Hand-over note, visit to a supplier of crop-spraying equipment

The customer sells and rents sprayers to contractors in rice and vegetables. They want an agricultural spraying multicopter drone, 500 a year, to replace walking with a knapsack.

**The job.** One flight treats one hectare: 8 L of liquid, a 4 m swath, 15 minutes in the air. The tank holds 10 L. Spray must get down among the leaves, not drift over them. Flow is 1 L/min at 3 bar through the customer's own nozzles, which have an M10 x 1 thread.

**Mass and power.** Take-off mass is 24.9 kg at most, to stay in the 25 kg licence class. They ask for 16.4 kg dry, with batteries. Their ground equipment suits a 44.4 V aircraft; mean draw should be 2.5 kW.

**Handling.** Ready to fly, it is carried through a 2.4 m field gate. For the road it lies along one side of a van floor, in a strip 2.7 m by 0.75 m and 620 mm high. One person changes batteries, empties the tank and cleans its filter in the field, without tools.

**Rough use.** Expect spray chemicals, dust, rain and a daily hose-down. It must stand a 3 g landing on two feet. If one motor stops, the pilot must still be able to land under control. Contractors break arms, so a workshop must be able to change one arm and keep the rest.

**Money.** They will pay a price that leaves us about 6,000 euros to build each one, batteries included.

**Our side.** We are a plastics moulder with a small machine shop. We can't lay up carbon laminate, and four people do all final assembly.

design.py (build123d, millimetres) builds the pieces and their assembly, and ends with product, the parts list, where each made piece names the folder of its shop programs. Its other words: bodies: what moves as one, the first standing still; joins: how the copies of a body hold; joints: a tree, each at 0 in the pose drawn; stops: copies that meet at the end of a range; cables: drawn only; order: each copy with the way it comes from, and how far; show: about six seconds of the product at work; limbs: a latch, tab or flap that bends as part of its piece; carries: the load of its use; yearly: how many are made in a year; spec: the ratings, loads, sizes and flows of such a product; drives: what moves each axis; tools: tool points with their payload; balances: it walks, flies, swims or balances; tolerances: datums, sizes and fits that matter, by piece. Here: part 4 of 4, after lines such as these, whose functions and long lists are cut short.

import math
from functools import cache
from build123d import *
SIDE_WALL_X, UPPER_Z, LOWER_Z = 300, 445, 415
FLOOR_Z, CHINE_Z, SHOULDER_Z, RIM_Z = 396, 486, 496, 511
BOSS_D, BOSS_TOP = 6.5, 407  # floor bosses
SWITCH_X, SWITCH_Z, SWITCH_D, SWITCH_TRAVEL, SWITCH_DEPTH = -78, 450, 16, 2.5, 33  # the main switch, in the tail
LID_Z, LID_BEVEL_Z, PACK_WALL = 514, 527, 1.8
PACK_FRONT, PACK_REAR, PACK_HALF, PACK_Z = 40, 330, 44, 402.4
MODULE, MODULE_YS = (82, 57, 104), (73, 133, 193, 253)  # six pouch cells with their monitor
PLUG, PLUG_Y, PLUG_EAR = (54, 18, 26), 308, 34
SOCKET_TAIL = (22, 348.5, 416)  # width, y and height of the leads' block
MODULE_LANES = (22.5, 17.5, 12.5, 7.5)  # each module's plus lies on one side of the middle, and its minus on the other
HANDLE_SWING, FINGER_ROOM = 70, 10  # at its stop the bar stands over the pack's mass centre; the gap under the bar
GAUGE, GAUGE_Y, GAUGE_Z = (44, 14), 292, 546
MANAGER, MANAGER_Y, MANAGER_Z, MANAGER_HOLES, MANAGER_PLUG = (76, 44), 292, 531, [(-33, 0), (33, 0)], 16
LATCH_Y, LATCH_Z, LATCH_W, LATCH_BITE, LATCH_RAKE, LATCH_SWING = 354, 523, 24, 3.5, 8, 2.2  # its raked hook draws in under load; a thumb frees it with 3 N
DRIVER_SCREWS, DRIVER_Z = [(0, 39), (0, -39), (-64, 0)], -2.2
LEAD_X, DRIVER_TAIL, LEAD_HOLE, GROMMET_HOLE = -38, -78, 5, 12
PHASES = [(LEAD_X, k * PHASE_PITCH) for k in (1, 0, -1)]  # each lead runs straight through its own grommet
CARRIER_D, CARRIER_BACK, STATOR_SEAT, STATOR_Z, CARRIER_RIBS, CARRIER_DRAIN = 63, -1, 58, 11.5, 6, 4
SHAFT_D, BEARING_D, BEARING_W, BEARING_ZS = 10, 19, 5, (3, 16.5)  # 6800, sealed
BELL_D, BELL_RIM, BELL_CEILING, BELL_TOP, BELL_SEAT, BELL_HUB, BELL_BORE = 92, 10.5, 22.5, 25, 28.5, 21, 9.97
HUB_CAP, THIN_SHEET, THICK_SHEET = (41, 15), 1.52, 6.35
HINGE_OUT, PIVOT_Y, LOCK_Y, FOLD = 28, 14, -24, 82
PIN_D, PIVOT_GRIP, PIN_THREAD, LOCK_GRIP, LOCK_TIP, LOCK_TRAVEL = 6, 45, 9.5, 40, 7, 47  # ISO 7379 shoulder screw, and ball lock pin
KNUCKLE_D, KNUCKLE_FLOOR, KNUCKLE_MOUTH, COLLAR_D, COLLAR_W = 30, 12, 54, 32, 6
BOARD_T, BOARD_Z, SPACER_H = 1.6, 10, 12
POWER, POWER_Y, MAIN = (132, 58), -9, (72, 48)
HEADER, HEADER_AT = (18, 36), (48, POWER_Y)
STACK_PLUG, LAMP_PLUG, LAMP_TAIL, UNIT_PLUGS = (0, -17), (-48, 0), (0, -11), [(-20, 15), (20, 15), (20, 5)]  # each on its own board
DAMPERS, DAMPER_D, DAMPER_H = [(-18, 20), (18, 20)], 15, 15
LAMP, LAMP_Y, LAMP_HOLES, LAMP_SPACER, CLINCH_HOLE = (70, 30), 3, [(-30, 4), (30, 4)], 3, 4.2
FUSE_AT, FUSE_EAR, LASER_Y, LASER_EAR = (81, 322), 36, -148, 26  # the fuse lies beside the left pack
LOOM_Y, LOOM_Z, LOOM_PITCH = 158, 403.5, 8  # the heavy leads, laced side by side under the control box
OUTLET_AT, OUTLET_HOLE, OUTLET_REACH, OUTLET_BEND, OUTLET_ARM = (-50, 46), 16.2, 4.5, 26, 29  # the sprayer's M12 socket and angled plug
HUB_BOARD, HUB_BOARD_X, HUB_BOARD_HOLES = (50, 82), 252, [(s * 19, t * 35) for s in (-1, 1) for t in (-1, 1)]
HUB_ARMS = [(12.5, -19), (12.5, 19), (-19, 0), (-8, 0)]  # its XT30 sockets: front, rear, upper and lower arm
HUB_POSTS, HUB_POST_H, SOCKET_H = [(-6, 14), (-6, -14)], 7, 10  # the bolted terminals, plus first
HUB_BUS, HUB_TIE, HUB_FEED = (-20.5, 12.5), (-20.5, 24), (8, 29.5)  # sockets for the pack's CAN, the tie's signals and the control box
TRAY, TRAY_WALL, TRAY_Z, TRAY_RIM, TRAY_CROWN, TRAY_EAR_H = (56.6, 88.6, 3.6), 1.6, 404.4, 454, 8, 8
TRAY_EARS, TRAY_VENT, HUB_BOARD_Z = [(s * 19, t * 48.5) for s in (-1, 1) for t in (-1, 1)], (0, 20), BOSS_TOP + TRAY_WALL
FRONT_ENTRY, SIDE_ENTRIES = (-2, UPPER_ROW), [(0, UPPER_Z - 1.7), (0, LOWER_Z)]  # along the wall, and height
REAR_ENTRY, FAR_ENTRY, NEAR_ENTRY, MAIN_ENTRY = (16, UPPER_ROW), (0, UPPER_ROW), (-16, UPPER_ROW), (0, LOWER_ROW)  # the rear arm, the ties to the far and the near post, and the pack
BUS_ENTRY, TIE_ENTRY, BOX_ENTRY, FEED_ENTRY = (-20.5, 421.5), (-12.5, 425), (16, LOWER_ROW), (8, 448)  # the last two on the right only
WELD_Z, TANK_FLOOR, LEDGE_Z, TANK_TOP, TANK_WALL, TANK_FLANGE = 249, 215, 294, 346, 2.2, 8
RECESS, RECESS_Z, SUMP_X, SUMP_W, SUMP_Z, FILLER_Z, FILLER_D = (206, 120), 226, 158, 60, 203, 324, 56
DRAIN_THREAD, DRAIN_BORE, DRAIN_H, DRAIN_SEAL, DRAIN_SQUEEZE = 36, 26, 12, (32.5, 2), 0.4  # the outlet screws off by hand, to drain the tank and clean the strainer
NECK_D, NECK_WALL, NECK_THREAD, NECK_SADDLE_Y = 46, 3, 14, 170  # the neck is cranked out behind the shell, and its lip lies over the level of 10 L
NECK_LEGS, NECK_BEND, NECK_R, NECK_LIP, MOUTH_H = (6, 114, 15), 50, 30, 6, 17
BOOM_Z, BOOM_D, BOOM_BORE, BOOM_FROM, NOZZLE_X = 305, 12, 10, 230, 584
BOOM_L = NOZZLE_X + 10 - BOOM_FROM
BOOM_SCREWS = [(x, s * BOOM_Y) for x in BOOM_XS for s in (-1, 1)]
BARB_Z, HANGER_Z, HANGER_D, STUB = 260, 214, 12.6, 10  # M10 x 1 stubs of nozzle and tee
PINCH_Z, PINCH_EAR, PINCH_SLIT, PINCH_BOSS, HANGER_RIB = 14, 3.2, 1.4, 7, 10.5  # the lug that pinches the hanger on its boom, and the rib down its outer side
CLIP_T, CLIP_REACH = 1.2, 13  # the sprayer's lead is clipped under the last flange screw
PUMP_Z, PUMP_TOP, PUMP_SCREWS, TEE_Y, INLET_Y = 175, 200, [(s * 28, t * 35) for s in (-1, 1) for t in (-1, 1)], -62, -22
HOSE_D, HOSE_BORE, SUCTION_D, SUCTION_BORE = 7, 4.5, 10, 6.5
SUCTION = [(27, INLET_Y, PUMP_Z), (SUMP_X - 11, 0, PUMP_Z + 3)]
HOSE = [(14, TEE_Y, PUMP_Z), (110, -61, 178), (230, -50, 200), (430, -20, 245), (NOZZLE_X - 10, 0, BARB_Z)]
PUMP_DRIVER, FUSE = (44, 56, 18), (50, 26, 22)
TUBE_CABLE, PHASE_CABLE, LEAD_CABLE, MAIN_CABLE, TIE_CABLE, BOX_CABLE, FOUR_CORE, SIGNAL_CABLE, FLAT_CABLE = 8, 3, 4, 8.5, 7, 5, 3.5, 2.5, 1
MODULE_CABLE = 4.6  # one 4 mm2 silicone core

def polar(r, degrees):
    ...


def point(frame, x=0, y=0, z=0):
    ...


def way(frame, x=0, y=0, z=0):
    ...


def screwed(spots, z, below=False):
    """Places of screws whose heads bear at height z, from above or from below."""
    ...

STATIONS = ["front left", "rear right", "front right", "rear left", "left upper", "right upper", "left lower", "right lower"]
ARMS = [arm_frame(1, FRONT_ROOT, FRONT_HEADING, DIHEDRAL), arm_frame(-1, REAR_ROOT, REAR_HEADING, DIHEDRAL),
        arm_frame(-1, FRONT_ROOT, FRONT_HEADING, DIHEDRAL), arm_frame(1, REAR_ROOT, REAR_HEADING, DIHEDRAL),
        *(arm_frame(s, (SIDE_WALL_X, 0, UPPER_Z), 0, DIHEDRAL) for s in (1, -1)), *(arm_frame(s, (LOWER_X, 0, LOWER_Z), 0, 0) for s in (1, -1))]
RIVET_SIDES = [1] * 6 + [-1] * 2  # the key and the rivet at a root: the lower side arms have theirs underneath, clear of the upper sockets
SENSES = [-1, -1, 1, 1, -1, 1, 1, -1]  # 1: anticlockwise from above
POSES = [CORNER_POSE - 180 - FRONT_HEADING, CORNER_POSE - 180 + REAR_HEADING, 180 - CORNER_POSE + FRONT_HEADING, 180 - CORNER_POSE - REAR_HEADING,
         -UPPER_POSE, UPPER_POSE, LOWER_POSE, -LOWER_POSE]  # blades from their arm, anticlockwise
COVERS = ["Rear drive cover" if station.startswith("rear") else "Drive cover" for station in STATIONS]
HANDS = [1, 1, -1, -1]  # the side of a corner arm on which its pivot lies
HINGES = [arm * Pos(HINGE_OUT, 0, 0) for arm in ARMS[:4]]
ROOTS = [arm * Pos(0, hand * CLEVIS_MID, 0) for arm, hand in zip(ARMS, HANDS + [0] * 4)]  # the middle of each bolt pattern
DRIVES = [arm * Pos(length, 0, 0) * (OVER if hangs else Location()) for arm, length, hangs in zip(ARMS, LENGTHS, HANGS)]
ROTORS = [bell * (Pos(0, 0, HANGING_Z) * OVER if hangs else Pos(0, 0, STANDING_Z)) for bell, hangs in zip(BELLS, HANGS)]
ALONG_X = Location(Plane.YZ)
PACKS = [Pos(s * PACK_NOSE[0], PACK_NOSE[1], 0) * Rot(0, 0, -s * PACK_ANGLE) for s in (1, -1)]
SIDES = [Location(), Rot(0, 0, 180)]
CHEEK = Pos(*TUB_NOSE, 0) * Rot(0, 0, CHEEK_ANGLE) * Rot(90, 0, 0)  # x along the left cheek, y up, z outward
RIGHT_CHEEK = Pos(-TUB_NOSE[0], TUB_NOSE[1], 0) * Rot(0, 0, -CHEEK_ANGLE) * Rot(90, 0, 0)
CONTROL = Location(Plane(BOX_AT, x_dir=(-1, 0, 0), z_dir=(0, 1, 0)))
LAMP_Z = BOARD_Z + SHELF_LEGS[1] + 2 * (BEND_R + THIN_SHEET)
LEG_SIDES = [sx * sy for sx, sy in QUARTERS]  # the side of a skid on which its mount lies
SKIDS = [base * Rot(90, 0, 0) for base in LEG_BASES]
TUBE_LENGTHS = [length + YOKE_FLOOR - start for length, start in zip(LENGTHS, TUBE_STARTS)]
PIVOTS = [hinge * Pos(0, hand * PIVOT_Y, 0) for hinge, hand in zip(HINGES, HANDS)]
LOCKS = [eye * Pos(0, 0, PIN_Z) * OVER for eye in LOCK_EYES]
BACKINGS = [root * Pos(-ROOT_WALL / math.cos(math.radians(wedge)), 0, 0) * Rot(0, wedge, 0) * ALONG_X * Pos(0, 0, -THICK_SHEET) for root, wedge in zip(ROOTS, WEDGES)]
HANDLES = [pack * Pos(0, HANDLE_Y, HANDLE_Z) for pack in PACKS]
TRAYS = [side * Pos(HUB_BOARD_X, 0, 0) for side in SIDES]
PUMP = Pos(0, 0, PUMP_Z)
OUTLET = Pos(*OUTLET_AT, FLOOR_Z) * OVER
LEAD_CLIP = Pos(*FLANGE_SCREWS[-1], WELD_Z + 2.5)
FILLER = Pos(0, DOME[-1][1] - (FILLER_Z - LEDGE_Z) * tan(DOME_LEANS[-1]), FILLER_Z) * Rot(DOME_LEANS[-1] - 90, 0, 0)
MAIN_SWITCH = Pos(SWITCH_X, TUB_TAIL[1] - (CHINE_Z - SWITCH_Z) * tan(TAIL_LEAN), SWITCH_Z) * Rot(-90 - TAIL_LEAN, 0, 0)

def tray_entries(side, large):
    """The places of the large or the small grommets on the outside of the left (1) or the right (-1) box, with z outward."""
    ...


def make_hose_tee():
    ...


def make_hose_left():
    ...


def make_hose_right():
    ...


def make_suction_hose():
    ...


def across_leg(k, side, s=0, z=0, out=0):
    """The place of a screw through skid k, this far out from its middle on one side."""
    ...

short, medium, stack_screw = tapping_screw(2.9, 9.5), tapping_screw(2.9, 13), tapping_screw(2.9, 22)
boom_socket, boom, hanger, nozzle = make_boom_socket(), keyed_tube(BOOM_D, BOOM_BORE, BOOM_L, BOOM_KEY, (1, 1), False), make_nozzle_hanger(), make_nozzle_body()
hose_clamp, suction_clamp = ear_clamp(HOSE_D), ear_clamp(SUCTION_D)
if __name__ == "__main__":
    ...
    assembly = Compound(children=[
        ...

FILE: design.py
        PUMP * Pos(0, TEE_Y, 0) * make_hose_tee(),  # Hose tee-1
        Location() * make_suction_hose(),  # Suction hose-1
        Location() * make_hose_left(),  # Left hose-1
        Location() * make_hose_right(),  # Right hose-1
        *[Pos(x, y, z) * ALONG_X * suction_clamp for x, y, z in ((SUCTION[0][0] + 4, *SUCTION[0][1:]), (SUCTION[-1][0] - 4, *SUCTION[-1][1:]))],  # Suction clamp
        *[Pos(s * x, y, z) * ALONG_X * hose_clamp for s in (1, -1) for x, y, z in ((HOSE[0][0] + 4, *HOSE[0][1:]), (HOSE[-1][0] - 4, *HOSE[-1][1:]))],  # Hose clamp
        *[side * Pos(0, 0, BOOM_Z) * boom_socket for side in SIDES],  # Boom socket
        *[side * place * short for side in SIDES for place in screwed(BOOM_SCREWS, BOOM_Z + 1.5)],  # Boom screw
        *[side * Pos(BOOM_FROM, 0, BOOM_Z) * ALONG_X * boom for side in SIDES],  # Boom tube
        *[side * Pos(NOZZLE_X, 0, BOOM_Z) * hanger for side in SIDES],  # Nozzle hanger
        *[side * Pos(NOZZLE_X, -PINCH_EAR, BOOM_Z + PINCH_Z) * Rot(90, 0, 0) * short for side in SIDES],  # Hanger screw
        *[side * Pos(NOZZLE_X, 0, HANGER_Z) * nozzle for side in SIDES],  # Spray nozzle
    ])


# ---------------------------------------------------------------- the product
def xyz(vector):
    return [round(c, 4) for c in vector]


def one(name, k=0):
    return f"{name}-{k + 1}"


def some(name, each, k=0):
    """The copies of a piece in the k-th unit, which takes so many of them."""
    return [one(name, k * each + i) for i in range(each)]


def nth(names, k):
    """The copy at station k, where the stations take different pieces."""
    return one(names[k], names[:k].count(names[k]))


def made(name, material, finish, **more):
    return {name: {"folder": name.lower().replace(" ", "_"), "material": material, "finish": finish, **more}}


def bought(name, what, material, finish, grams, **more):
    return {name: {"bought": what, "material": material, "finish": finish, "grams": grams, **more}}


def standard(what, *names, finish="blackened stainless steel"):
    return {name: {"bought": what, "finish": finish} for name in names}


def thread(male, d, pitch, start, end):
    return {"male": male, "d": d, "pitch": pitch, "from": list(start), "to": list(end)}


def put(copies, frame=Location(), towards=(0, 0, 1), travel=40, **more):
    return {"put": [copies] if isinstance(copies, str) else copies, "from": xyz(way(frame, *towards)), "travel": travel, **more}


def first(*copies):
    return {"put": list(copies)}


def hinge_of(name, on, moves, frame, towards=(0, 0, 1), **more):
    return {"name": name, "type": "hinge", "on": on, "moves": moves, "at": xyz(frame.position), "axis": xyz(way(frame, *towards)), **more}


DOWN, OUT, IN = (0, 0, -1), (1, 0, 0), (-1, 0, 0)
NYLON, BLADE_PLASTIC, BLACK, WHITE, CHARCOAL = "PA6-GF30", "PPS-GF40", "#1b1b1d plastic", "#f1f1f1 plastic", "#2f3032 plastic"
STAINLESS, BLACK_STAINLESS = "stainless steel", "blackened stainless steel"
ROOT_NAMES = ["Left hand clevis"] * 2 + ["Right hand clevis"] * 2 + ["Upper arm socket"] * 2 + ["Lower arm socket"] * 2
KNUCKLE_NAMES = ["Left hand knuckle"] * 2 + ["Right hand knuckle"] * 2
BACKING_NAMES = ["Backing plate"] * 6 + ["Lower backing plate"] * 2
TUBE_NAMES = ["Front arm tube", "Rear arm tube"] * 2 + ["Upper arm tube"] * 2 + ["Lower arm tube"] * 2
HAND_NAMES = ["Anticlockwise" if sense > 0 else "Clockwise" for sense in SENSES]
CARRIED_BY = [f"{station} arm" for station in STATIONS[:4]] + ["frame"] * 4
SPINS = [f"{station} rotor" for station in STATIONS]
FOLDS, LOCK_NAMES = ([f"{station} {what}" for station in STATIONS[:4]] for what in ("fold", "lock"))
PACK_NAMES, TRAY_NAMES = ["left", "right"], ["Left distribution box", "Right distribution box"]
PUMP_UNIT = "diaphragm pump with brushless motor 44 V 40 W, 1.5 L/min, 3.5 bar"
LOCK_UNIT = "ball lock pin 6 x 40, round handle, 16 kN double shear, with its knurled locking bush"
OUTLET_UNIT = "M12 panel socket with its M16 nut, A-coded, 5 pins, 60 V, 4 A"
MOTOR = "frameless outer-rotor motor 81 x 8, 36 slots, 42 poles, 44 V, 1.2 N m, 2.4 N m peak, 4000 rpm"
CONNECTOR = "blade connector pair 220 A, floating contacts, 2 power poles with anti-spark contact and 4 signal poles"
SWITCH_UNIT = "panel push button 16 mm, latching, flush, IP67, 60 V DC, 3 A"
ELBOW_UNIT = "hose elbow with swivel nut, 36 mm thread, 6.5 mm hose tail"
HEADER_UNIT = "sealed board connector, 16 poles, 3 A a pole, with its panel seal"


def propeller(k):
    count = HAND_NAMES[:k].count(HAND_NAMES[k])
    return [one(f"{HAND_NAMES[k]} propeller", count), *some(f"{HAND_NAMES[k]} leading edge", 2, count)]


def spinning(k):
    singles = [one(name, k) for name in ("Motor bell", "Motor shaft", "Magnet ring", "Shim ring", "Circlip", "Hub cap")]
    return [*singles, *(copy for name in ("Bearing inner ring", "Hub pin", "Hub sleeve", "Hub screw, thread lock") for copy in some(name, 2, k)), *propeller(k)]


def folding(k):
    singles = [one(name, k) for name in ("Arm yoke", "Drive case", "Drive grommet", "Stator carrier", "Motor stator", "Wave washer", "Heat pad", "Driver board", "Drive gasket")]
    sets = [copy for name, each in (("Knuckle bush", 4), ("Tube rivet", 2), ("Lead grommet", 3), ("Yoke screw", 4), ("Bearing outer ring", 2), ("Driver screw", 3), ("Drive cover screw", 4)) for copy in some(name, each, k)]
    return [nth(KNUCKLE_NAMES, k), nth(TUBE_NAMES, k), nth(COVERS, k), *singles, *sets]


def arm_joins(k):
    case, carrier, bell, shaft, tube = *(one(name, k) for name in ("Drive case", "Stator carrier", "Motor bell", "Motor shaft")), nth(TUBE_NAMES, k)
    root = nth(KNUCKLE_NAMES if k < 4 else ROOT_NAMES, k)
    return [[one("Cable bush", k), nth(BACKING_NAMES, k), "press"], [case, carrier, "overmould"], [one("Drive gasket", k), nth(COVERS, k), "glue"],
            [one("Motor stator", k), carrier, "glue"], *([grommet, case, "snap"] for grommet in (one("Drive grommet", k), *some("Lead grommet", 3, k))),
            [some("Bearing outer ring", 2, k)[1], carrier, "press"], *([ring, shaft, "press"] for ring in some("Bearing inner ring", 2, k)),
            [shaft, bell, "press"], [one("Magnet ring", k), bell, "glue"], [one("Circlip", k), shaft, "snap"], [tube, one("Arm yoke", k), "glue"], [tube, root, "glue"],
            *([edge, propeller(k)[0], "overmould"] for edge in propeller(k)[1:]), *([part, propeller(k)[0], "press"] for part in some("Hub sleeve", 2, k)),
            *([pin, bell, "press"] for pin in some("Hub pin", 2, k)), *([part, nth(ROOT_NAMES, k), "press"] for part in some("Root sleeve", 4, k)),
            *([rivet, tube, "stake"] for rivet in some("Tube rivet", 2, k))]


def fold_joins(k):
    clevis = nth(ROOT_NAMES, k)
    return [*([bush, nth(KNUCKLE_NAMES, k), "press"] for bush in some("Knuckle bush", 4, k)), *([bush, clevis, "press"] for bush in (*some("Clevis bush", 3, k), one("Lock bush", k))),
            [one("Fold buffer", k), clevis, "glue"]]


def pack_joins(k):
    case = one("Pack case", k)
    return [[one("Pack pad", k), case, "glue"], [one("Charge gauge", k), one("Pack lid", k), "glue"],
            *([module, case, "glue"] for module in some("Cell module", 4, k)), *([pin, one("Pack handle", k), "press"] for pin in some("Handle pin", 2, k))]


def hub_grommets(k):
    """The left box takes the first copies of both sizes, and the right box the rest."""
    counts = {name: [len(tray_entries(side, large)) for side in (1, -1)] for name, large in (("Entry grommet", True), ("Signal grommet", False))}
    return [one(name, k * count[0] + i) for name, count in counts.items() for i in range(count[k])]


def hub_joins(k):
    lid = one("Distribution lid", k)
    return [*([grommet, one(TRAY_NAMES[k]), "snap"] for grommet in hub_grommets(k)), [one("Distribution gasket", k), lid, "glue"], [one("Distribution vent", k), lid, "glue"]]


def hose_joins(hose, clamps, tails):
    return [join for clamp, tail in zip(clamps, tails) for join in ([hose, tail, "press"], [clamp, hose, "crimp"])]


def root_steps(k):
    arm, name, steps = ARMS[k], f"{STATIONS[k]} root", [first(nth(ROOT_NAMES, k)), put(some("Root sleeve", 4, k), ARMS[k], OUT, 80)]
    if k < 4:
        upper, *lower = some("Clevis bush", 3, k)
        steps += [put([upper, one("Lock bush", k)], arm, travel=8), put(lower, arm, DOWN, 8), put(one("Fold buffer", k), arm, OUT, 60)]
    return [put(nth(BACKING_NAMES, k), arm, IN, 12), put(one("Cable bush", k), BACKINGS[k], DOWN, 8), {"group": name, "steps": steps}, put(f"@{name}", arm, OUT, 80),
            put(some("Root bolt, thread lock", 4, k), arm, OUT, 80)]


def arm_steps(k):
    """A drive is built on its heat sink, joined to its arm, and the arm to the shell. The case is moulded round the heat sink, not put on it"""
    drive, name, here = DRIVES[k], STATIONS[k], lambda piece: one(piece, k)
    arm, (inner_rivet, outer_rivet) = ARMS[k], some("Tube rivet", 2, k)
    (inboard, outboard) = zip(some("Bearing outer ring", 2, k), some("Bearing inner ring", 2, k))
    bell = [first(here("Motor bell")), put(here("Motor shaft"), drive), put(some("Hub pin", 2, k), drive), put(here("Magnet ring"), drive, DOWN), put(here("Shim ring"), drive, DOWN)]
    steps = [first(here("Stator carrier")), put(here("Drive case"), drive, DOWN), put(here("Drive grommet"), drive, IN, 15), *(put(copy, drive) for copy in some("Lead grommet", 3, k)),
             put(here("Motor stator"), drive), put(list(outboard), drive), {"group": f"{name} bell", "steps": bell}, put(f"@{name} bell", drive),  # a sleeve through the empty inboard seat backs the inner ring
             put(here("Wave washer"), drive, DOWN), put(list(inboard), drive, DOWN),
             *(put(copies, drive, DOWN) for copies in (here("Circlip"), here("Heat pad"), here("Driver board"), some("Driver screw", 3, k), here("Drive gasket"), nth(COVERS, k), some("Drive cover screw", 4, k))),
             put(here("Arm yoke"), drive), put(some("Yoke screw", 4, k), drive, DOWN), put(nth(TUBE_NAMES, k), drive, IN, 60), put(outer_rivet, drive, travel=12)]
    if k >= 4:
        return [{"group": f"{name} arm", "steps": steps}, put(f"@{name} arm", drive, OUT, 70), put(inner_rivet, arm, (0, 0, RIVET_SIDES[k]), 30)]
    bushes = some("Knuckle bush", 4, k)
    steps += [put(nth(KNUCKLE_NAMES, k), arm, IN, 60), put(inner_rivet, arm, travel=12), put(bushes[::2], arm), put(bushes[1::2], arm, DOWN)]
    stack = [*reversed(some("Disc spring", 2, k)), here("Pivot washer"), here("Pivot nut")]
    return [{"group": f"{name} arm", "steps": steps}, put(f"@{name} arm", arm, OUT, 70),
            put(here("Pivot bolt"), arm, DOWN, 55), *(put(copy, arm, travel=12) for copy in stack), put(here("Lock pin"), arm, DOWN, 55)]


def rotor_steps(k):
    """The leading edges are moulded on the blades, not put on them"""
    name = f"{STATIONS[k]} propeller"
    return [{"group": name, "steps": [first(propeller(k)[0]), put(propeller(k)[1:]), put(some("Hub sleeve", 2, k), ROTORS[k])]}, *(put(copies, DRIVES[k], travel=25) for copies in (f"@{name}", one("Hub cap", k), some("Hub screw, thread lock", 2, k)))]


def pack_steps(k):
    name, here, (near, far) = f"{PACK_NAMES[k]} pack", lambda piece: one(piece, k), some("Handle pin", 2, k)
    lid = [first(here("Pack lid")), put(here("Charge gauge")), put(here("Pack handle")), put(near, PACKS[k], OUT), put(far, PACKS[k], IN),
           put(here("Manager board"), towards=DOWN), put(some("Manager screw", 2, k), towards=DOWN)]
    steps = [first(here("Pack case")), put(here("Pack pad"), towards=DOWN), *(put(copies, travel=120) for copies in (here("Pack plug"), some("Plug screw", 2, k), some("Cell module", 4, k))),
             {"group": f"{name} lid", "steps": lid}, put(f"@{name} lid"), put(some("Pack screw", 4, k), towards=DOWN, travel=120)]
    return [{"group": name, "steps": steps}, put(f"@{name}", travel=160)]


def box_steps():
    aft = lambda copies, travel=130: put(copies, CONTROL, travel=travel)
    board = [first("Power board-1"), put("Box connector-1", CONTROL, DOWN), put("Connector seal-1", CONTROL, DOWN)]
    shelf = [first("Sensor shelf-1"), put(some("Lamp nut", 2), CONTROL, DOWN, 10), put(some("Shelf grommet", 2), CONTROL, travel=10)]
    steps = [first("Control box-1"), put([*some("Front damper", 2), "Box vent-1"], CONTROL, DOWN), aft(some("Damper screw, nylon patch", 2)), {"group": "power board", "steps": board},
             *map(aft, ("@power board", some("Power board screw", 2), some("Board spacer", 4), "Main board-1", some("Main board screw", 4))),
             {"group": "shelf", "steps": shelf}, aft("@shelf"), aft(some("Shelf screw", 2)), put(["Satellite receiver-1", "Inertial unit-1", "Radio receiver-1"]),
             *map(aft, (some("Lamp spacer", 2), "Lamp board-1", some("Lamp screw, nylon patch", 2), "Box gasket-1", "Control box lid-1", some("Box lid screw", 4))),
             put("Box bracket-1", CONTROL, DOWN), put(some("Damper screw, nylon patch", 2, 1), CONTROL, DOWN, 90)]
    return [{"group": "control box", "steps": steps}, put("@control box", travel=130), put(some("Bracket screw", 2), travel=120)]


def hub_steps(k):
    name, side = f"{PACK_NAMES[k]} distribution", (1, -1)[k]
    grommets = [put(copy, TRAYS[k] * place, travel=10) for copy, place in zip(hub_grommets(k), tray_entries(side, True) + tray_entries(side, False))]
    return [{"group": name, "steps": [first(one(TRAY_NAMES[k])), put(one("Distribution board", k), travel=60), *grommets]},
            {"put": [f"@{name}"], "path": [[0, 0, 4], [-side * 3, 0, 0], [0, 0, 120]]}, put(some("Distribution screw", 4, k), travel=120)]


def hub_lid_steps(k):
    """The lid goes on when the arms are plugged in."""
    name = f"{PACK_NAMES[k]} distribution lid"
    return [{"group": name, "steps": [first(one("Distribution lid", k)), put(one("Distribution gasket", k), towards=DOWN), put(one("Distribution vent", k))]},
            {"put": [f"@{name}"], "path": [[0, 0, 10], xyz(way(TRAYS[k], -12)), [0, 0, 60]]}, put(some("Distribution lid screw", 4, k), travel=70)]


def skid_steps(k):
    steps = [first(one("Support skid", k)), put(one("Skid nut", k), across_leg(k, -LEG_SIDES[k])), put(one("Main skid", k), SKIDS[k], DOWN), put(some("Skid screw", 2, k), SKIDS[k], DOWN)]
    return [{"group": f"skid {k + 1}", "steps": steps}, put(f"@skid {k + 1}", SKIDS[k], OUT, 60),
            *(put(some("Lug screw", 2, 2 * k + i), across_leg(k, side), travel=25) for i, side in enumerate((1, -1)))]


def sprayer_steps():
    pump = [first("Pump bracket-1"), put("Pump driver-1"), put(["Pump case-1", "Pump shaft-1"], towards=DOWN), put(some("Pump screw", 4), towards=DOWN), put(some("Pump nut", 4)),
            put("Hose tee-1", towards=(0, -1, 0))]
    outlet = [first("Tank outlet-1", "Outlet nut-1"), put("Outlet seal-1"), put("Strainer-1")]
    booms = [step for k, side in enumerate(SIDES) for step in (put(one("Boom socket", k)), put(some("Boom screw", 4, k)), put(one("Boom tube", k), side, OUT, 60),
                                                               put(one("Nozzle hanger", k), side, OUT), put(one("Hanger screw", k), side, (0, -1, 0)), put(one("Spray nozzle", k), towards=DOWN))]
    steps = [first("Tank bottom-1"), put("Tank top-1"), put("Lead clip-1"), put(some("Flange screw", 4)), *(put(one(f"Filler {what}"), FILLER) for what in ("neck", "mouth", "cap")),
             put("Drain neck-1", towards=DOWN), {"group": "outlet", "steps": outlet}, put("@outlet", towards=DOWN, travel=50),
             {"group": "pump", "steps": pump}, put("@pump", towards=DOWN, travel=60), put(some("Pump bracket screw", 4), towards=DOWN, travel=70),
             *(step for k in range(4) for step in skid_steps(k)), *booms,
             put(["Suction clamp-1", "Hose clamp-1", "Hose clamp-4"], towards=OUT, travel=14), put(["Suction clamp-2", "Hose clamp-2", "Hose clamp-3"], towards=IN, travel=14),
             {"put": ["Suction hose-1", "Left hose-1", "Right hose-1"], "in_place": "threaded"}]
    bolts = [put(one("Wing screw", k), across_leg(k, side), travel=45) for k, side in enumerate(LEG_SIDES)]
    return [{"group": "sprayer", "steps": steps}, put("@sprayer", towards=DOWN, travel=60), *bolts, {"put": ["Sprayer plug-1"], "path": [[0, 0, -12], [0, 200, 0]]}]


def run(*rows, frame=Location(), body="frame", side=1):
    """Stations (x, y, z, and the direction there) of a cable, given in a frame; side -1 mirrors them to the aircraft's right."""
    return [[body, xyz(point(frame, side * x, y, z)), xyz(way(frame, side * u, v, w).normalized())] for x, y, z, u, v, w in rows]


def cable(d, *runs, finish="black rubber"):
    return {"d": d, "finish": finish, "through": [station for stations in runs for station in stations]}


def curl(centre, r, angles, heights):
    """Stations on an arc about an upright axis, from the first angle and height to the last."""
    sweep, rise = angles[1] - angles[0], heights[1] - heights[0]
    count, turn = math.ceil(abs(sweep) / 45), math.copysign(90, sweep)
    spots = [(angles[0] + sweep * k / count, heights[0] + rise * k / count) for k in range(count + 1)]
    return [(*tuple(Vector(centre) + polar(r, a))[:2], z, *polar(1, a + turn), rise / r / math.radians(abs(sweep))) for a, z in spots]


def hub_pad(x, y, over=0):
    return HUB_BOARD_X + x, y, HUB_BOARD_Z + BOARD_T + over


def hub_entry(x, z, end=1):
    """The middle of a grommet in the rear (1) or the front (-1) wall of the left distribution box."""
    return HUB_BOARD_X + x, end * (TRAY[1] - TRAY_WALL) / 2, z


def backward(stations):
    return [[body, at, [-c for c in heading]] for body, at, heading in reversed(stations)]

def arm_cable(k):
    """Supply, CAN and the run line, from a driver board down its tube, over the fold, to the distribution board on its side."""
    body, side = CARRIED_BY[k], math.copysign(1, ARMS[k].position.X)
    drive = run((DRIVER_TAIL, 0, DRIVER_Z + TUBE_CABLE / 2, -1, 0, 0), (-86, 0, DRIVER_Z + TUBE_CABLE / 2, -1, 0, 0), (-103, 0, 0, -1, 0, 0), frame=DRIVES[k], body=body)
    end = hub_pad(*HUB_ARMS[k % 2 if k < 4 else k // 2], SOCKET_H + 3)
    if k >= 4:
        inside = [(*end, -0.7, 0, -1)] if k < 6 else [(HUB_BOARD_X + HUB_ARMS[-1][0] + 14, 0, LOWER_Z, -1, 0, 0)]
        return cable(TUBE_CABLE, drive, run((-9, 0, 0, -1, 0, 0), (-24, 0, 0, -1, 0, 0), frame=ARMS[k]), run(*inside, side=side))
    front = [*curl((286, -77), 26, (50, 90), (423, 420)), *curl((224, -77), 26, (90, 360), (415, 435)), (*hub_entry(*FRONT_ENTRY, -1), 0.1, 1, -0.1), (*end, 0.8, 0.7, -0.7)]
    rear = [(310, 148, 443, 0.2, -1, 0.8), (312, 116, 466, -0.2, -1, 0.3), (290, 84, 462, -0.8, -0.9, -0.6), (*hub_entry(*REAR_ENTRY), -0.1, -1, -0.15), (*end, -0.1, -0.6, -0.8)]
    loop = run(*(rear if k % 2 else front), side=side)  # gives the 24 mm that the fold draws out
    fold = run((KNUCKLE_FLOOR, -2.5 * HANDS[k], 0, -1, 0, 0), frame=HINGES[k], body=body) + run((-1, 1.2 * HANDS[k], 0, -1, 0, 0), (-11, 1.2 * HANDS[k], 0, -1, 0, 0), frame=ROOTS[k])
    return cable(TUBE_CABLE, drive, fold, loop)


def pack_cables(pack):
    """A plus and a minus from each module to the plug, the chain of the monitors, and the manager's leads."""
    top, plug = PACK_Z + PACK_WALL + MODULE[2], PACK_Z + PLUG[2]
    lying = top + MODULE_CABLE / 2
    lead = lambda x, y: run((x, y - 12, lying, 0, 1, 0.1), (x, 280, lying + 3, 0, 1, 0), (x, PLUG_Y, top - 22, 0, 0, -1), (x, PLUG_Y, plug, 0, 0, -1), frame=pack)
    leads = [cable(MODULE_CABLE, lead(s * x, y), finish=colour) for x, y in zip(MODULE_LANES, MODULE_YS) for s, colour in ((1, "red rubber"), (-1, "black rubber"))]
    chain = [[(0, y0 + 16, top, 0, 1, 1), (0, y1 - 16, top, 0, 1, -1)] for y0, y1 in zip(MODULE_YS, MODULE_YS[1:])]
    signals = [[(0, PLUG_Y, MANAGER_Z, 0, 0, -1), (0, PLUG_Y, plug, 0, 0, -1)], [(0, MANAGER_Y - MANAGER_PLUG, MANAGER_Z, 0, 0, -1), (0, 272, top, 0, 0, -1)], [(0, GAUGE_Y, GAUGE_Z, 0, 0, -1), (0, GAUGE_Y, MANAGER_Z + BOARD_T, 0, 0, -1)]]
    return leads + [cable(SIGNAL_CABLE, run(*rows, frame=pack)) for rows in chain + signals]


def side_cables(pack, side):
    """From a pack's socket to its distribution board: the outer pole, on the left through the fuse, and CAN."""
    (width, y, z), (x, fuse_y), here = SOCKET_TAIL, FUSE_AT, lambda *rows: run(*rows, frame=pack, side=side)
    near = here((width / 2, y, z, 1, 0, 0), *curl((x - 26, fuse_y + FUSE[0] / 2), 26, (148, 0), (z + 1, z + 1)))
    far = here((x, fuse_y - FUSE[0] / 2, z + 1, 0, -1, 0)) + run((*hub_entry(*MAIN_ENTRY), -0.12, -1, 0), (*hub_pad(*HUB_POSTS[0], HUB_POST_H + MAIN_CABLE / 2), -0.2, -1, 0), side=side)
    poles = [cable(MAIN_CABLE, part, finish="red rubber") for part in (near, far)] if side > 0 else [cable(MAIN_CABLE, near, far)]
    bus = here((0, PACK_REAR + 7, BOSS_TOP + 2, 0, 0, 1), (2, PACK_REAR + 7, 428, 0.3, 0, 1), (30, 343, 440, 1, 0.1, 0), (68, 318, 433, 0.2, -1, 0), (68, 290, 431, -0.1, -1, -0.2))
    return [*poles, cable(SIGNAL_CABLE, bus, run((*hub_entry(*BUS_ENTRY), -0.1, -1, 0), (*hub_pad(*HUB_BUS, 4), 0, -1, -0.8), side=side))]


def loom_half(side, lane):
    """From under the control box to a pack's socket. Lane 0 ends there; the lanes beside it go on over the socket."""
    (width, y, z), aside, here = SOCKET_TAIL, lane * LOOM_PITCH, lambda *rows: run(*rows, frame=PACKS[side < 0], side=side)
    start = run((80, LOOM_Y + aside, LOOM_Z, 1, 0, 0), (135, LOOM_Y + 13 + aside, LOOM_Z + 6, 1, 0.2, 0.25), side=side)
    if not lane:
        return start + here((-width / 2, y, z, 1, 0, 0))
    over = y - 1.2 + 0.47 * aside
    return start + here((-22, over, z + 10, 1, 0, 0), (16, over, z + 10, 1, 0, 0))


def tie_half(side, lane, near):
    """On over the fuse into the distribution box: to the near post, beside the pack's lead, or round it to the far post."""
    here, there = (lambda *rows, frame=frame: run(*rows, frame=frame, side=side) for frame in (PACKS[side < 0], Location()))
    rear, front = (hub_pad(*post, HUB_POST_H + TIE_CABLE / 2) for post in HUB_POSTS)
    y = SOCKET_TAIL[1] + 3 + lane * LOOM_PITCH / 2
    if near:
        return loom_half(side, lane) + here(*curl((48, y - 30), 30, (70, 0), (441, 449))) + there((*hub_entry(*NEAR_ENTRY), -0.1, -1, -0.15), (rear[0] - 7.5, rear[1], rear[2] + 2, 0.5, -1, -0.9))
    return loom_half(side, lane) + here(*curl((55, y - 30), 30, (80, 0), (432, 435))) + there((*hub_entry(*FAR_ENTRY), 0, -1, 0), (HUB_BOARD_X + 4, 14, 434, 0, -1, -0.3), (*front, -0.7, -1, -0.4))


def loom():
    """The packs' series link lies between the two ties. Each tie carries half its current back, so that their fields cancel at the compass."""
    tie = lambda lane: (backward(tie_half(1, lane, lane > 0)), tie_half(-1, lane, lane < 0))
    bus = lambda side: (loom_half(side, 2)[:2] + run((-22, 347, 434, 1, 0, 0.1), (22, 346, 446, 1, 0, 0.1), (68, 318, 438, 0.2, -1, -0.1), (69, 290, 435, 0, -1, -0.2), frame=PACKS[side < 0], side=side)
                        + run((*hub_entry(*TIE_ENTRY), -0.1, -1, -0.1), (*hub_pad(*HUB_TIE, 4), -0.4, -0.7, -1), side=side))
    return [cable(MAIN_CABLE, backward(loom_half(1, 0)), loom_half(-1, 0)), cable(TIE_CABLE, *tie(1), finish="red rubber"), cable(TIE_CABLE, *tie(-1)), cable(SIGNAL_CABLE, backward(bus(1)), bus(-1))]


def box_cables():
    plug = lambda dx, dy: run((HEADER_AT[0] + dx, HEADER_AT[1] + dy, -13, 0, 0, -1), frame=CONTROL)
    (x, y), driver, main = OUTLET_AT, PUMP_TOP + THIN_SHEET + 8, BOARD_Z + 2 * BOARD_T + SPACER_H
    round_pack = lambda z, *more: run((175, 192, z, 1, 0, 0), (294, 132, z, 0.2, -1, -0.3), *more, side=-1)
    feed = lambda dx, *heading: (*hub_pad(HUB_FEED[0] + dx, HUB_FEED[1], 7), *heading)
    box_feed = round_pack(452, (282, 80, 428, -0.4, -1, -0.35), (*hub_entry(*BOX_ENTRY), -0.2, -1, -0.1), feed(3, -0.4, -1, -0.5))
    switch_feed = round_pack(480, (270, 80, 458, -0.5, -1, -0.4), (*hub_entry(*FEED_ENTRY), 0, -1, -0.2), feed(-2, -0.2, 0, -1))
    switch = lambda x: run((x, 0, -SWITCH_DEPTH, 0, 0, -1), frame=MAIN_SWITCH)
    outside = [cable(BOX_CABLE, plug(0, 11), run((-74, 72, 462, -1, -0.1, 0.1), (-104, 105, 466, -0.3, 1, 0)), box_feed),
               cable(SIGNAL_CABLE, switch(-4), run((-120, 200, 468, -1, 0, 0.2)), switch_feed, finish="red rubber"),
               cable(SIGNAL_CABLE, plug(3, 5), run((-72, 80, 452, -1, 0, 0), (-92, 110, 452, 0, 1, 0), (-88, 185, 456, 0.15, 1, 0)), backward(switch(4)), finish="red rubber"),
               cable(FOUR_CORE, plug(-3, 0), run((-36, -20, 440, 0.2, -1, -0.1), (0, LASER_Y + 10, 420, 0, -1, 0))),
               cable(BOX_CABLE, plug(0, -11), run((x, y, FLOOR_Z + 19, 0, -0.6, -1))),
               cable(BOX_CABLE, run((OUTLET_ARM, 0, OUTLET_BEND - OUTLET_REACH, 1, 0, 0), frame=OUTLET),
                     run((100, 78, 366, 1, 0.7, -0.3), (140, 128, 300, 0, 0.2, -1)), run((0, CLIP_REACH, 8, 0, 0, -1), (0, CLIP_REACH, -3, 0, 0, -1), frame=LEAD_CLIP),
                     run((90, 102, 205, -1, -0.7, 0), (10, PUMP_DRIVER[1] / 2, driver, 0, -1, 0))),
               cable(LEAD_CABLE, run((-12, PUMP_DRIVER[1] / 2, driver, 0, 1, 0), (-12, 64, driver, 0, 1, 0), (-12, 80, 192, 0, 0, -1), (-12, 62, PUMP_Z, 0, -1, 0)))]
    stack, lamp, power = (STACK_PLUG[0], POWER_Y + STACK_PLUG[1]), (LAMP_PLUG[0], POWER_Y + LAMP_PLUG[1]), BOARD_Z + BOARD_T
    link = [(*stack, power + 2, 0, -1, 0), (stack[0], stack[1] - 12, (power + main) / 2 + 2, 0, 0, 1), (*stack, main + 2, 0, 1, 0)]  # round the main board's edge, between two side-entry sockets
    light = [(*lamp, power, 0, 0, 1), (LAMP_TAIL[0], LAMP_Y + LAMP_TAIL[1], LAMP_Z + LAMP_SPACER, 0, 0, 1)]
    units = [[(x, POWER_Y + y, main, 0, 0, 1), (s * 50, 10, z, s, 0.2, 0), (s * 63, 21, z, 0, 1, 0), (s * 52, 32, z, -s, 0, 0), (s * edge, 32, z, -s, 0, 0)]
             for (x, y), (s, z, edge) in zip(UNIT_PLUGS, ((-1, 50, 46), (1, 44, 41), (1, 70, 44)))]
    return [*outside, cable(FLAT_CABLE, run(*link, frame=CONTROL)), cable(FOUR_CORE, run(*light, frame=CONTROL)), *(cable(SIGNAL_CABLE, run(*rows, frame=CONTROL)) for rows in units)]


def cables():
    phases = [cable(PHASE_CABLE, run((x, y, STATOR_Z - 2, 0, 0, -1), (x, y, DRIVER_Z, 0, 0, -1), frame=drive, body=body)) for drive, body in zip(DRIVES, CARRIED_BY) for x, y in PHASES]
    packs = [lead for pack, side in zip(PACKS, (1, -1)) for lead in pack_cables(pack) + side_cables(pack, side)]
    return [*map(arm_cable, range(8)), *phases, *packs, *loom(), *box_cables()]


STOWED = [-sense * ((pose + 90) % 180 - 90) for sense, pose in zip(SENSES, POSES)]  # the turn that lays each propeller along its arm

product = {
    "name": "Agricultural spraying multicopter drone",
    "yearly": 500,
    "pieces": {
        **made("Shell tub", NYLON, BLACK), **made("Shell deck", NYLON, CHARCOAL), **made("Top cover", "ASA", WHITE),
        **made("Left intake", "ASA", CHARCOAL), **made("Right intake", "ASA", CHARCOAL),
        **made("Backing plate", "aluminium 6061-T6", "black anodised aluminium"), **made("Lower backing plate", "aluminium 6061-T6", "black anodised aluminium"),
        **{name: entry for piece in dict.fromkeys(ROOT_NAMES + KNUCKLE_NAMES + ["Arm yoke", "Drive case"]) for name, entry in made(piece, NYLON, BLACK).items()},
        **made("Drive cover", "ASA", "#0e0e10 plastic"), "Rear drive cover": {"folder": "drive_cover", "material": "ASA", "finish": "#c4121a plastic"},
        **made("Stator carrier", "aluminium A380", "aluminium"), **made("Motor bell", "aluminium 6061-T6", "black anodised aluminium"), **made("Motor shaft", "stainless steel 303", "stainless steel"),
        **made("Drive gasket", "foam", "black foam"), **made("Heat pad", "silicone", "grey rubber"), **made("Hub cap", "aluminium 5052-H32", "black anodised aluminium"),
        **made("Clockwise propeller", BLADE_PLASTIC, "#202022 plastic"), **made("Anticlockwise propeller", BLADE_PLASTIC, "#202022 plastic"),
        **made("Clockwise leading edge", "TPU", WHITE), **made("Anticlockwise leading edge", "TPU", WHITE),
        **made("Pack case", "PC-ABS V0", CHARCOAL), **made("Pack lid", "PC-ABS V0", "#3a3b3d plastic"), **made("Pack handle", NYLON, CHARCOAL),
        **made("Pack guide", "PC-ABS", BLACK), **made("Pack latch", NYLON, CHARCOAL), **made("Pack pad", "foam", "black foam"),
        **made("Control box", "PC-ABS", BLACK), **made("Control box lid", "PC", "clear"), **made("Box gasket", "foam", "black foam"), **made("Rear damper", "rubber EPDM", "black rubber"),
        **{name: entry for piece in (*TRAY_NAMES, "Distribution lid") for name, entry in made(piece, "PC-ABS V0", BLACK).items()}, **made("Distribution gasket", "foam", "black foam"),
        **made("Box bracket", "aluminium 5052-H32", "black anodised aluminium"), **made("Sensor shelf", "aluminium 5052-H32", "aluminium"), **made("Pump bracket", "aluminium 5052-H32", "black anodised aluminium"),
        **{name: entry for board in ("Driver", "Manager", "Distribution", "Power", "Main", "Lamp") for name, entry in made(f"{board} board", "FR4", "green plastic").items()},
        **made("Tank bottom", "HDPE", WHITE), **made("Tank top", "HDPE", WHITE), **made("Support skid", NYLON, WHITE), **made("Main skid", "HDPE", WHITE),
        **made("Sprayer mount", NYLON, BLACK), **made("Boom socket", NYLON, BLACK), **made("Nozzle hanger", NYLON, CHARCOAL),
        **{name: entry for k in (0, 1, 4, 6) for name, entry in bought(TUBE_NAMES[k], f"carbon fibre tube 22 x 20 x {TUBE_LENGTHS[k]:.0f}, ends notched and drilled", "carbon fibre", "#232325 plastic", round(0.102 * TUBE_LENGTHS[k])).items()},
        **bought("Boom tube", f"carbon fibre tube 12 x 10 x {BOOM_L}, ends notched", "carbon fibre", "#232325 plastic", round(0.054 * BOOM_L)),
        **bought("Motor stator", MOTOR, "electrical steel and copper", "copper", 135), **bought("Magnet ring", MOTOR, "steel and neodymium magnets", "blackened steel", 62),
        **standard("BEARING 6800", "Bearing outer ring", "Bearing inner ring", finish="stainless steel"),  # sealed, with ceramic balls
        **bought("Wave washer", "wave spring washer 18.6 x 15.3 x 0.4, 1.6 high when free, 80 N at 1", "stainless spring steel", "stainless steel", 0.3, flexible=True),
        **bought("Shim ring", "shim ring 10 x 13 x 1", "stainless steel", "stainless steel", 0.4),
        **bought("Circlip", "shaft circlip DIN 471 10 x 1, groove 9.6 x 1.1", "spring steel", "blackened spring steel", 0.43),
        **bought("Drive grommet", "rubber grommet, blind, for a 12 mm hole, 12 x 8, 1.5 mm panel", "rubber", "black rubber", 0.96, flexible=True),
        **bought("Shelf grommet", "rubber grommet for a 12 mm hole, 12 x 8, 1.5 mm panel", "rubber", "black rubber", 0.96, flexible=True),
        **bought("Entry grommet", "rubber grommet, blind, for a 12 mm hole, 12 x 9, 1.5 mm panel", "rubber", "black rubber", 0.5, flexible=True),
        **bought("Signal grommet", "rubber grommet, blind, for a 5 mm hole, 5 x 3, 1.5 mm panel", "rubber", "black rubber", 0.19, flexible=True),
        **bought("Lead grommet", "rubber grommet, blind, for a 5 mm hole, 5 x 3, 1.5 mm panel", "rubber", "black rubber", 0.19, flexible=True),
        **bought("Sprayer socket", OUTLET_UNIT, "brass, nickel plated", "nickel", 21, threads=[thread(True, 16, 1.5, (0, 0, -15), (0, 0, 0)), thread(False, 12, 1, (0, 0, -5), (0, 0, 4))]),
        **bought("Sprayer socket nut", OUTLET_UNIT, "brass, nickel plated", "nickel", 2.8, threads=[thread(False, 16, 1.5, (0, 0, 0), (0, 0, 3))]),
        **bought("Sprayer plug", "circular cable plug M12 A, 5 pins, angled, 60 V, 4 A", "pa66", BLACK, 23, threads=[thread(True, 12, 1, (0, 0, 0), (0, 0, 8.5))]),
        **bought("Knuckle bush", "flanged plain bush 6 x 8 x 10, flange 12, plastic", "filled pa6 with solid lubricant", "dark grey plastic", 0.41),
        **bought("Clevis bush", "flanged sintered bush 6 x 10 x 6, flange 14 x 2", "sintered bronze SINT-A50, oil-soaked", "bronze, brass-coloured", 2.99),
        **bought("Disc spring", "disc spring DIN 2093 A, 12.5 x 6.2 x 0.7, 660 N, stainless, 1 high when free", "stainless spring steel", STAINLESS, 0.51, flexible=True),
        **standard("FOOT 8x3", "Fold buffer", finish="black rubber"),
        **bought("Tube rivet", "blind rivet 3.2 x 8, dome, stainless, grip 3 to 5", STAINLESS, BLACK_STAINLESS, 0.7, set=True),
        **bought("Root sleeve", "slotted compression limiter M4, 6 x 4.5 x 10, stainless", STAINLESS, STAINLESS, 0.93, flexible=True),
        **bought("Hub sleeve", "slotted compression limiter M4, 6 x 4.5 x 15, stainless", STAINLESS, STAINLESS, 1.4, flexible=True),
        **bought("Hub pin", "slotted spring pin ISO 8752 3 x 10, heavy duty, stainless", "stainless spring steel", STAINLESS, 0.33, flexible=True),
        **bought("Pivot bolt", "shoulder screw 6 x 45, M5, ISO 7379, stainless A4", "stainless steel 316", BLACK_STAINLESS, 13.7, threads=[thread(True, 5, 0.8, (0, 0, -PIVOT_GRIP - 2.4), (0, 0, -PIVOT_GRIP - PIN_THREAD))]),
        **bought("Lock pin", LOCK_UNIT, "stainless steel 304", BLACK, 16.8), **bought("Lock bush", LOCK_UNIT, "stainless steel 420", BLACK_STAINLESS, 2.4),
        **bought("Root bolt, thread lock", "flanged button head screw ISO 7380-2 M4 x 16, stainless A4-80", "stainless steel 316", BLACK_STAINLESS, 2.3, threads=[thread(True, 4, 0.7, (0, 0, 0), (0, 0, -16))]),
        **bought("Drive cover screw", "pan head tapping screw 2.9 x 9.5 with an O-ring under its head", "stainless steel", "stainless steel", 0.7, threads=[thread(True, 2.9, -1.1, (0, 0, 0), (0, 0, -9.5))]),
        **bought("Handle pin", "grooved pin ISO 8745 4 x 20, grooved over half its length", "stainless steel", "stainless steel", 1.9),
        **bought("Cable bush", "push-in cable bush for a 14 mm hole, bore 11, nylon", "pa6", BLACK, 0.5),
        **bought("Cell module", "lithium-ion battery module 6S 22.2 V 4.8 Ah, 190 Wh/kg, 52 A peak, with cell monitor, protection and thermistor", "lithium-ion pouch cells", "#555a60 plastic", 560),
        **bought("Pack plug", CONNECTOR, "PBT and plated copper", BLACK, 45), **bought("Pack socket", CONNECTOR, "PBT and plated copper", BLACK, 48),
        **bought("Charge gauge", "membrane keypad with one key (30 V) and four LEDs", "PET", "#242426 plastic", 1.5),
        **bought("Main fuse", "bolt-down fuse 200 A 58 V in its sealed holder", "PA6 and copper", BLACK, 45),
        **bought("Main switch", SWITCH_UNIT, "stainless steel 304", STAINLESS, 13.7, threads=[thread(True, SWITCH_D, 1, (0, 0, 0), (0, 0, -15))]),
        **bought("Main switch button", SWITCH_UNIT, "stainless steel 304", STAINLESS, 2.3),
        **bought("Main switch nut", SWITCH_UNIT, "nickel brass", "nickel", 2.4, threads=[thread(False, SWITCH_D, 1, (0, 0, 0), (0, 0, 3))]),
        **bought("Range finder", "laser range finder 12 m, 5 V 0.6 W, I2C", "ABS", BLACK, 18),
        **bought("Box connector", HEADER_UNIT, "PBT and plated copper", BLACK, 16), **bought("Connector seal", HEADER_UNIT, "silicone", "grey rubber", 0.4, flexible=True),
        **{name: entry for piece in ("Box vent", "Distribution vent") for name, entry in bought(piece, "self-adhesive membrane vent on a polyester carrier, 10 mm, IP67", "PET", WHITE, 0.05).items()},
        **bought("Satellite receiver", "satellite receiver with compass, 5 V 0.5 W, CAN", "ABS", "#8a8c90 plastic", 26),
        **bought("Inertial unit", "inertial measuring unit, 5 V 0.4 W, CAN", "ABS", "#8a8c90 plastic", 18),
        **bought("Radio receiver", "two-way radio receiver 2.4 GHz, 5 V 0.4 W, serial bus and one switched output", "ABS", BLACK, 10),
        **bought("Front damper", "silicone gel buffer mount 15 x 15 M4, two tapped holes, 4 N/mm, 1 N/mm in shear, for 0.1 to 0.4 kg", "steel plates bonded to a buffer", "black rubber", 7,
                 threads=[thread(False, 4, 0.7, (0, 0, 0), (0, 0, 5.5)), thread(False, 4, 0.7, (0, 0, DAMPER_H), (0, 0, DAMPER_H - 5.5))]),
        **bought("Board spacer", "round spacer M3 x 12, bore 3.2, outside 6, nylon", "pa6", "natural white nylon", 0.28),
        **bought("Lamp spacer", "round spacer M3 x 3, bore 3.2, outside 6, nylon", "pa6", "natural white nylon", 0.07),
        **bought("Wing screw", "wing screw M5 x 35, DIN 316, stainless", STAINLESS, BLACK_STAINLESS, 10, threads=[thread(True, 5, 0.8, (0, 0, -35), (0, 0, 0))]),
        **made("Filler neck", "HDPE", WHITE),
        **bought("Filler mouth", "weld-on tank neck, 56 mm thread", "HDPE", WHITE, 9, threads=[thread(True, FILLER_D, 3, (0, 0, MOUTH_H - NECK_THREAD), (0, 0, MOUTH_H))]),
        **bought("Filler cap", "vented tank cap, 56 mm thread, with seal", "HDPE", BLACK, 16, threads=[thread(False, FILLER_D, 3, (0, 0, -NECK_THREAD), (0, 0, 0))]),
        **bought("Drain neck", "weld-on tank neck, 36 mm thread", "HDPE", WHITE, 6, threads=[thread(True, DRAIN_THREAD, 3, (0, 0, -2), (0, 0, -DRAIN_H))]),
        **bought("Tank outlet", ELBOW_UNIT, "PP", WHITE, 4), **bought("Outlet nut", ELBOW_UNIT, "PP", WHITE, 7, threads=[thread(False, DRAIN_THREAD, 3, (0, 0, 0), (0, 0, DRAIN_H - 1.5))]),
        **bought("Outlet seal", "flat sealing washer 32.5 x 26 x 2", "rubber EPDM", "black rubber", 0.7, flexible=True),
        **bought("Strainer", "push-on suction strainer 20 x 30, 50 mesh", "PP", BLACK, 2),
        **bought("Pump case", PUMP_UNIT, "PP and aluminium", BLACK, 200, threads=[thread(False, 10, 1, (0, -46, 0), (0, STUB - 45, 0))]), **bought("Pump shaft", PUMP_UNIT, "stainless steel", "stainless steel", 60),
        **bought("Pump driver", "sealed pump driver 44 V 2 A, CAN", "ABS", BLACK, 45),
        **bought("Hose tee", "hose tee M10x1 with sealing washer, two 4.5 mm tails", "PP", BLACK, 4, threads=[thread(True, 10, 1, (0, -TEE_Y - 46, 0), (0, STUB - TEE_Y - 46, 0))]),
        **bought("Suction hose", "chemical hose 10 x 6.5", "rubber EPDM", "#e4e6e6 plastic", 7, flexible=True, tube=SUCTION_D),
        **bought("Left hose", "chemical hose 7 x 4.5", "rubber EPDM", "#e4e6e6 plastic", 16, flexible=True, tube=HOSE_D),
        **bought("Right hose", "chemical hose 7 x 4.5", "rubber EPDM", "#e4e6e6 plastic", 16, flexible=True, tube=HOSE_D),
        **bought("Lead clip", "screw-down cable clip for a 5 mm cable, nylon", "pa6", BLACK, 0.3),
        **bought("Suction clamp", "ear clamp 10", "stainless steel", "stainless steel", 1), **bought("Hose clamp", "ear clamp 7", "stainless steel", "stainless steel", 0.7),
        **bought("Spray nozzle", "flat fan nozzle 0.5 L/min at 3 bar with diaphragm check valve, M10x1 with sealing washer", "acetal", CHARCOAL, 26, threads=[thread(True, 10, 1, (0, 0, STUB), (0, 0, 0))]),
        **standard("TAPPING 2.9x9.5", "Top cover screw", "Driver screw", "Guide screw", "Latch screw", "Socket screw", "Plug screw", "Manager screw", "Pack screw", "Distribution screw", "Floor screw",
                   "Distribution lid screw", "Bracket screw", "Box lid screw", "Power board screw", "Shelf screw", "Flange screw", "Pump bracket screw", "Boom screw", "Hanger screw"),
        **standard("TAPPING 2.9x13", "Yoke screw"), **standard("TAPPING 2.9x22", "Main board screw"),
        **standard("TAPPING 4.2x13", "Mount screw"), **standard("TAPPING 4.2x16", "Lug screw"), **standard("TAPPING 4.2x22", "Skid screw"),
        **standard("ISO7380 M4x6", "Damper screw, nylon patch"), **standard("ISO7380 M4x25", "Hub screw, thread lock", finish="stainless steel"),
        **standard("ISO7380 M3x8", "Pump screw", "Lamp screw, nylon patch"), **standard("ISO10511 M3", "Pump nut"), **standard("CLINCH M3", "Lamp nut", finish="zinc steel"),
        **standard("ISO7089 M5", "Pivot washer"), **standard("ISO10511 M5", "Pivot nut", "Skid nut"),
    },
    "bodies": {
        "frame": ["Shell tub-1"],
        **{CARRIED_BY[k]: folding(k) for k in range(4)}, **{SPINS[k]: spinning(k) for k in range(8)}, **{LOCK_NAMES[k]: [one("Lock pin", k)] for k in range(4)},
        **{f"{PACK_NAMES[k]} handle": [one("Pack handle", k), *some("Handle pin", 2, k)] for k in range(2)}, "pump": ["Pump shaft-1"], "main switch": ["Main switch button-1"],
    },
    "joins": [
        *([copy, "Shell tub-1", "glue"] for copy in ("Shell deck-1", "Left intake-1", "Right intake-1", "Rear damper-1")),
        *(join for k in range(8) for join in arm_joins(k)), *(join for k in range(2) for join in pack_joins(k)),
        ["Rear damper-1", "Control box lid-1", "glue"], *([nut, "Sensor shelf-1", "press"] for nut in some("Lamp nut", 2)),
        *([grommet, "Sensor shelf-1", "snap"] for grommet in some("Shelf grommet", 2)), *(join for k in range(2) for join in hub_joins(k)), *(join for k in range(4) for join in fold_joins(k)),
        ["Box connector-1", "Power board-1", "solder"], *([unit, "Sensor shelf-1", "glue"] for unit in ("Satellite receiver-1", "Inertial unit-1", "Radio receiver-1")),
        ["Box gasket-1", "Control box lid-1", "glue"], ["Box vent-1", "Control box-1", "glue"], *([one("Skid nut", k), one("Support skid", k), "press"] for k in range(4)),
        ["Tank top-1", "Tank bottom-1", "weld"], ["Filler neck-1", "Tank top-1", "weld"], ["Filler mouth-1", "Filler neck-1", "weld"], ["Drain neck-1", "Tank bottom-1", "weld"],
        ["Strainer-1", "Tank outlet-1", "press"], ["Pump driver-1", "Pump bracket-1", "glue"],
        *([one("Boom tube", k), one(end, k), "glue"] for k in range(2) for end in ("Boom socket", "Nozzle hanger")),
        *hose_joins("Suction hose-1", some("Suction clamp", 2), ("Pump case-1", "Tank outlet-1")),
        *hose_joins("Left hose-1", some("Hose clamp", 2), ("Hose tee-1", "Nozzle hanger-1")), *hose_joins("Right hose-1", some("Hose clamp", 2, 1), ("Hose tee-1", "Nozzle hanger-2")),
    ],
    "joints": [
        *({**hinge_of(LOCK_NAMES[k], "frame", LOCK_NAMES[k], LOCKS[k], range=[0, LOCK_TRAVEL], comes_out=True, holds_by=[one("Lock pin", k), one("Lock bush", k)]), "type": "slide"} for k in range(4)),
        *(hinge_of(FOLDS[k], "frame", CARRIED_BY[k], PIVOTS[k], (0, 0, HANDS[k]), range=[0, FOLD], holds_by=[one("Lock pin", k), some("Knuckle bush", 4, k)[-1]],
                   after={LOCK_NAMES[k]: LOCK_TRAVEL, **dict(zip(SPINS, STOWED))}) for k in range(4)),
        *(hinge_of(SPINS[k], CARRIED_BY[k], SPINS[k], ROTORS[k], (0, 0, SENSES[k])) for k in range(8)),
        *(hinge_of(f"{name} handle", "frame", f"{name} handle", frame, OUT, range=[0, HANDLE_SWING], holds_by="hand") for name, frame in zip(PACK_NAMES, HANDLES)),
        hinge_of("pump", "frame", "pump", PUMP, (0, 1, 0)),
        {**hinge_of("main switch", "frame", "main switch", MAIN_SWITCH, DOWN, range=[0, SWITCH_TRAVEL], holds_by=["Main switch button-1", "Main switch-1"]), "type": "slide"},
    ],
    "limbs": [{"name": f"{PACK_NAMES[k]} latch", "of": one("Pack latch", k), "box": [[-LATCH_W, LATCH_Y - 10, BOSS_TOP + 6], [LATCH_W, LATCH_Y + 10, LATCH_Z + 20]],
               "at": xyz(point(PACKS[k], 0, LATCH_Y + 4, BOSS_TOP + 6)), "axis": xyz(way(PACKS[k], -1)), "range": [0, LATCH_SWING]} for k in range(2)],
    "stops": [*({"joint": FOLDS[k], "at": end, "between": [nth(KNUCKLE_NAMES, k), nth(ROOT_NAMES, k)]} for k in range(4) for end in (0, FOLD)),
              *({"joint": f"{name} handle", "at": HANDLE_SWING, "between": [one("Pack handle", k), one("Pack lid", k)]} for k, name in enumerate(PACK_NAMES))],
    "drives": [*({"joint": SPINS[k], "by": [one("Motor stator", k), one("Magnet ring", k)], "rated": 1.2, "peak": 2.4, "speed": 24000} for k in range(8)),
               {"joint": "pump", "by": ["Pump case-1", "Pump shaft-1"], "rated": 0.1, "peak": 0.2, "speed": 18000}],
    "tools": [{"on": "Tank bottom-1", "at": [0, 0, WELD_Z], "payload_kg": 8}],
    "balances": True,
    "carries": [{"on": ["Tank bottom-1"], "newtons": 80}],
    # 44.4 V, 56 A in hover, 208 A for seconds at full thrust: two 22.2 V packs in series, 220 A connectors, a 200 A fuse; 16 mm2 silicone leads, bolted to the
    #   distribution boards, and two 10 mm2 ties and CAN between the boards. In hover their field at the compass is under a tenth of the earth's.
    # Each pack: four modules in parallel, each by its own plus and minus of 4 mm2, which carry 14 A in hover and 52 A at full thrust.
    # Each motor: three 1.5 mm2 leads from its driver board; 44.4 V, 9 A steady, 26 A peak, CAN and the run line, by a 2 x 2.5 + 3 x 0.25 mm2 arm cable that plugs into the distribution board on its side.
    # 12 V, 1 A: the power board's converter, fed from the right distribution board through a 3 A fuse, the main switch and the box connector; it feeds the lamp board (0.2 A) and the run line.
    # Run line, 9 V: it switches each driver's gate supply, through a resistor for each arm. A driver stays on if its line breaks, and goes off when the line is pulled low: by the main switch,
    #   or by the transmitter's stop switch, through the radio's own output, past processor and CAN. The drivers' controllers sleep on 5 mA each until the packs are drawn.
    # 5 V, 0.6 A: the power board; main board, satellite receiver and inertial unit (CAN), radio (serial bus), range finder (I2C).
    # Pump: 44.4 V, 1 A, and its own CAN bus, from the box connector through the sprayer's plug to the pump driver; three phase leads to the pump.
    # Each pack's manager board: the modules' monitors and thermistors, the gauge, and isolated CAN through three signal poles of the plug. It is off until the gauge's key wakes it, or the socket by the fourth.
    "cables": cables(),
    "order": [
        first("Shell tub-1"), put("Left intake-1", CHEEK, travel=100), put("Right intake-1", RIGHT_CHEEK, travel=100),
        put(some("Sprayer mount", 4), towards=DOWN), put(some("Mount screw", 8), travel=120), *(step for k in range(8) for step in root_steps(k)),
        *(put(copies, travel=120) for copies in (some("Pack socket", 2), some("Socket screw", 4), some("Pack guide", 2), some("Guide screw", 8), some("Pack latch", 2), some("Latch screw", 4),
                                                 ["Main fuse-1", "Range finder-1", "Rear damper-1"], some("Floor screw", 4))), *hub_steps(0), *hub_steps(1),
        put(["Main switch-1", "Main switch button-1"], MAIN_SWITCH), put("Main switch nut-1", MAIN_SWITCH, DOWN),
        put("Sprayer socket-1", towards=DOWN), put("Sprayer socket nut-1", travel=120), *box_steps(), put("Shell deck-1"), *(step for k in range(8) for step in arm_steps(k)),
        *hub_lid_steps(0), *hub_lid_steps(1), put("Top cover-1"), put(some("Top cover screw", 6)),
        *sprayer_steps(), *pack_steps(0), *pack_steps(1), *(step for k in range(8) for step in rotor_steps(k)),
    ],
    "show": [
        {"move": {**dict.fromkeys(LOCK_NAMES, LOCK_TRAVEL), **dict(zip(SPINS, STOWED))}, "seconds": 0.6},
        {"move": dict.fromkeys(FOLDS, FOLD), "seconds": 1.2}, {"move": dict.fromkeys(FOLDS, 0), "seconds": 1.2}, {"move": dict.fromkeys(LOCK_NAMES, 0), "seconds": 0.3},
        {"light": True, "seconds": 0.3}, {"move": {**dict.fromkeys(SPINS, 2160), "pump": 2160}, "seconds": 3, "steady": True},
    ],
    "tolerances": {
        "Motor shaft": {"features": [{"at": [SHAFT_D / 2, 0, BEARING_ZS[1]], "size": "js6"}]},
        "Motor bell": {"features": [{"at": [BELL_BORE / 2, 0, BELL_TOP], "size": "H6"}]},
        "Stator carrier": {"features": [{"at": [0, 0, z + BEARING_W / 2], "size": "JS6"} for z in BEARING_ZS]},
    },
    "spec": {"grams": 16400, "volts": 44.4, "watts": 2500, "run_hours": 0.25, "size": [None, None, 555],
             "loads": [{"on": one("Motor bell", k), "newtons": 69, "way": [0, 0, 1]} for k in (0, 4)],  # a rotor's full thrust
             "flows": [{"of": "water", "bar": 3, "in": [SUMP_X, 0, SUMP_Z - 4], "out": [s * NOZZLE_X, 0, HANGER_Z - 55], "bore": 1.2} for s in (-1, 1)]},
}
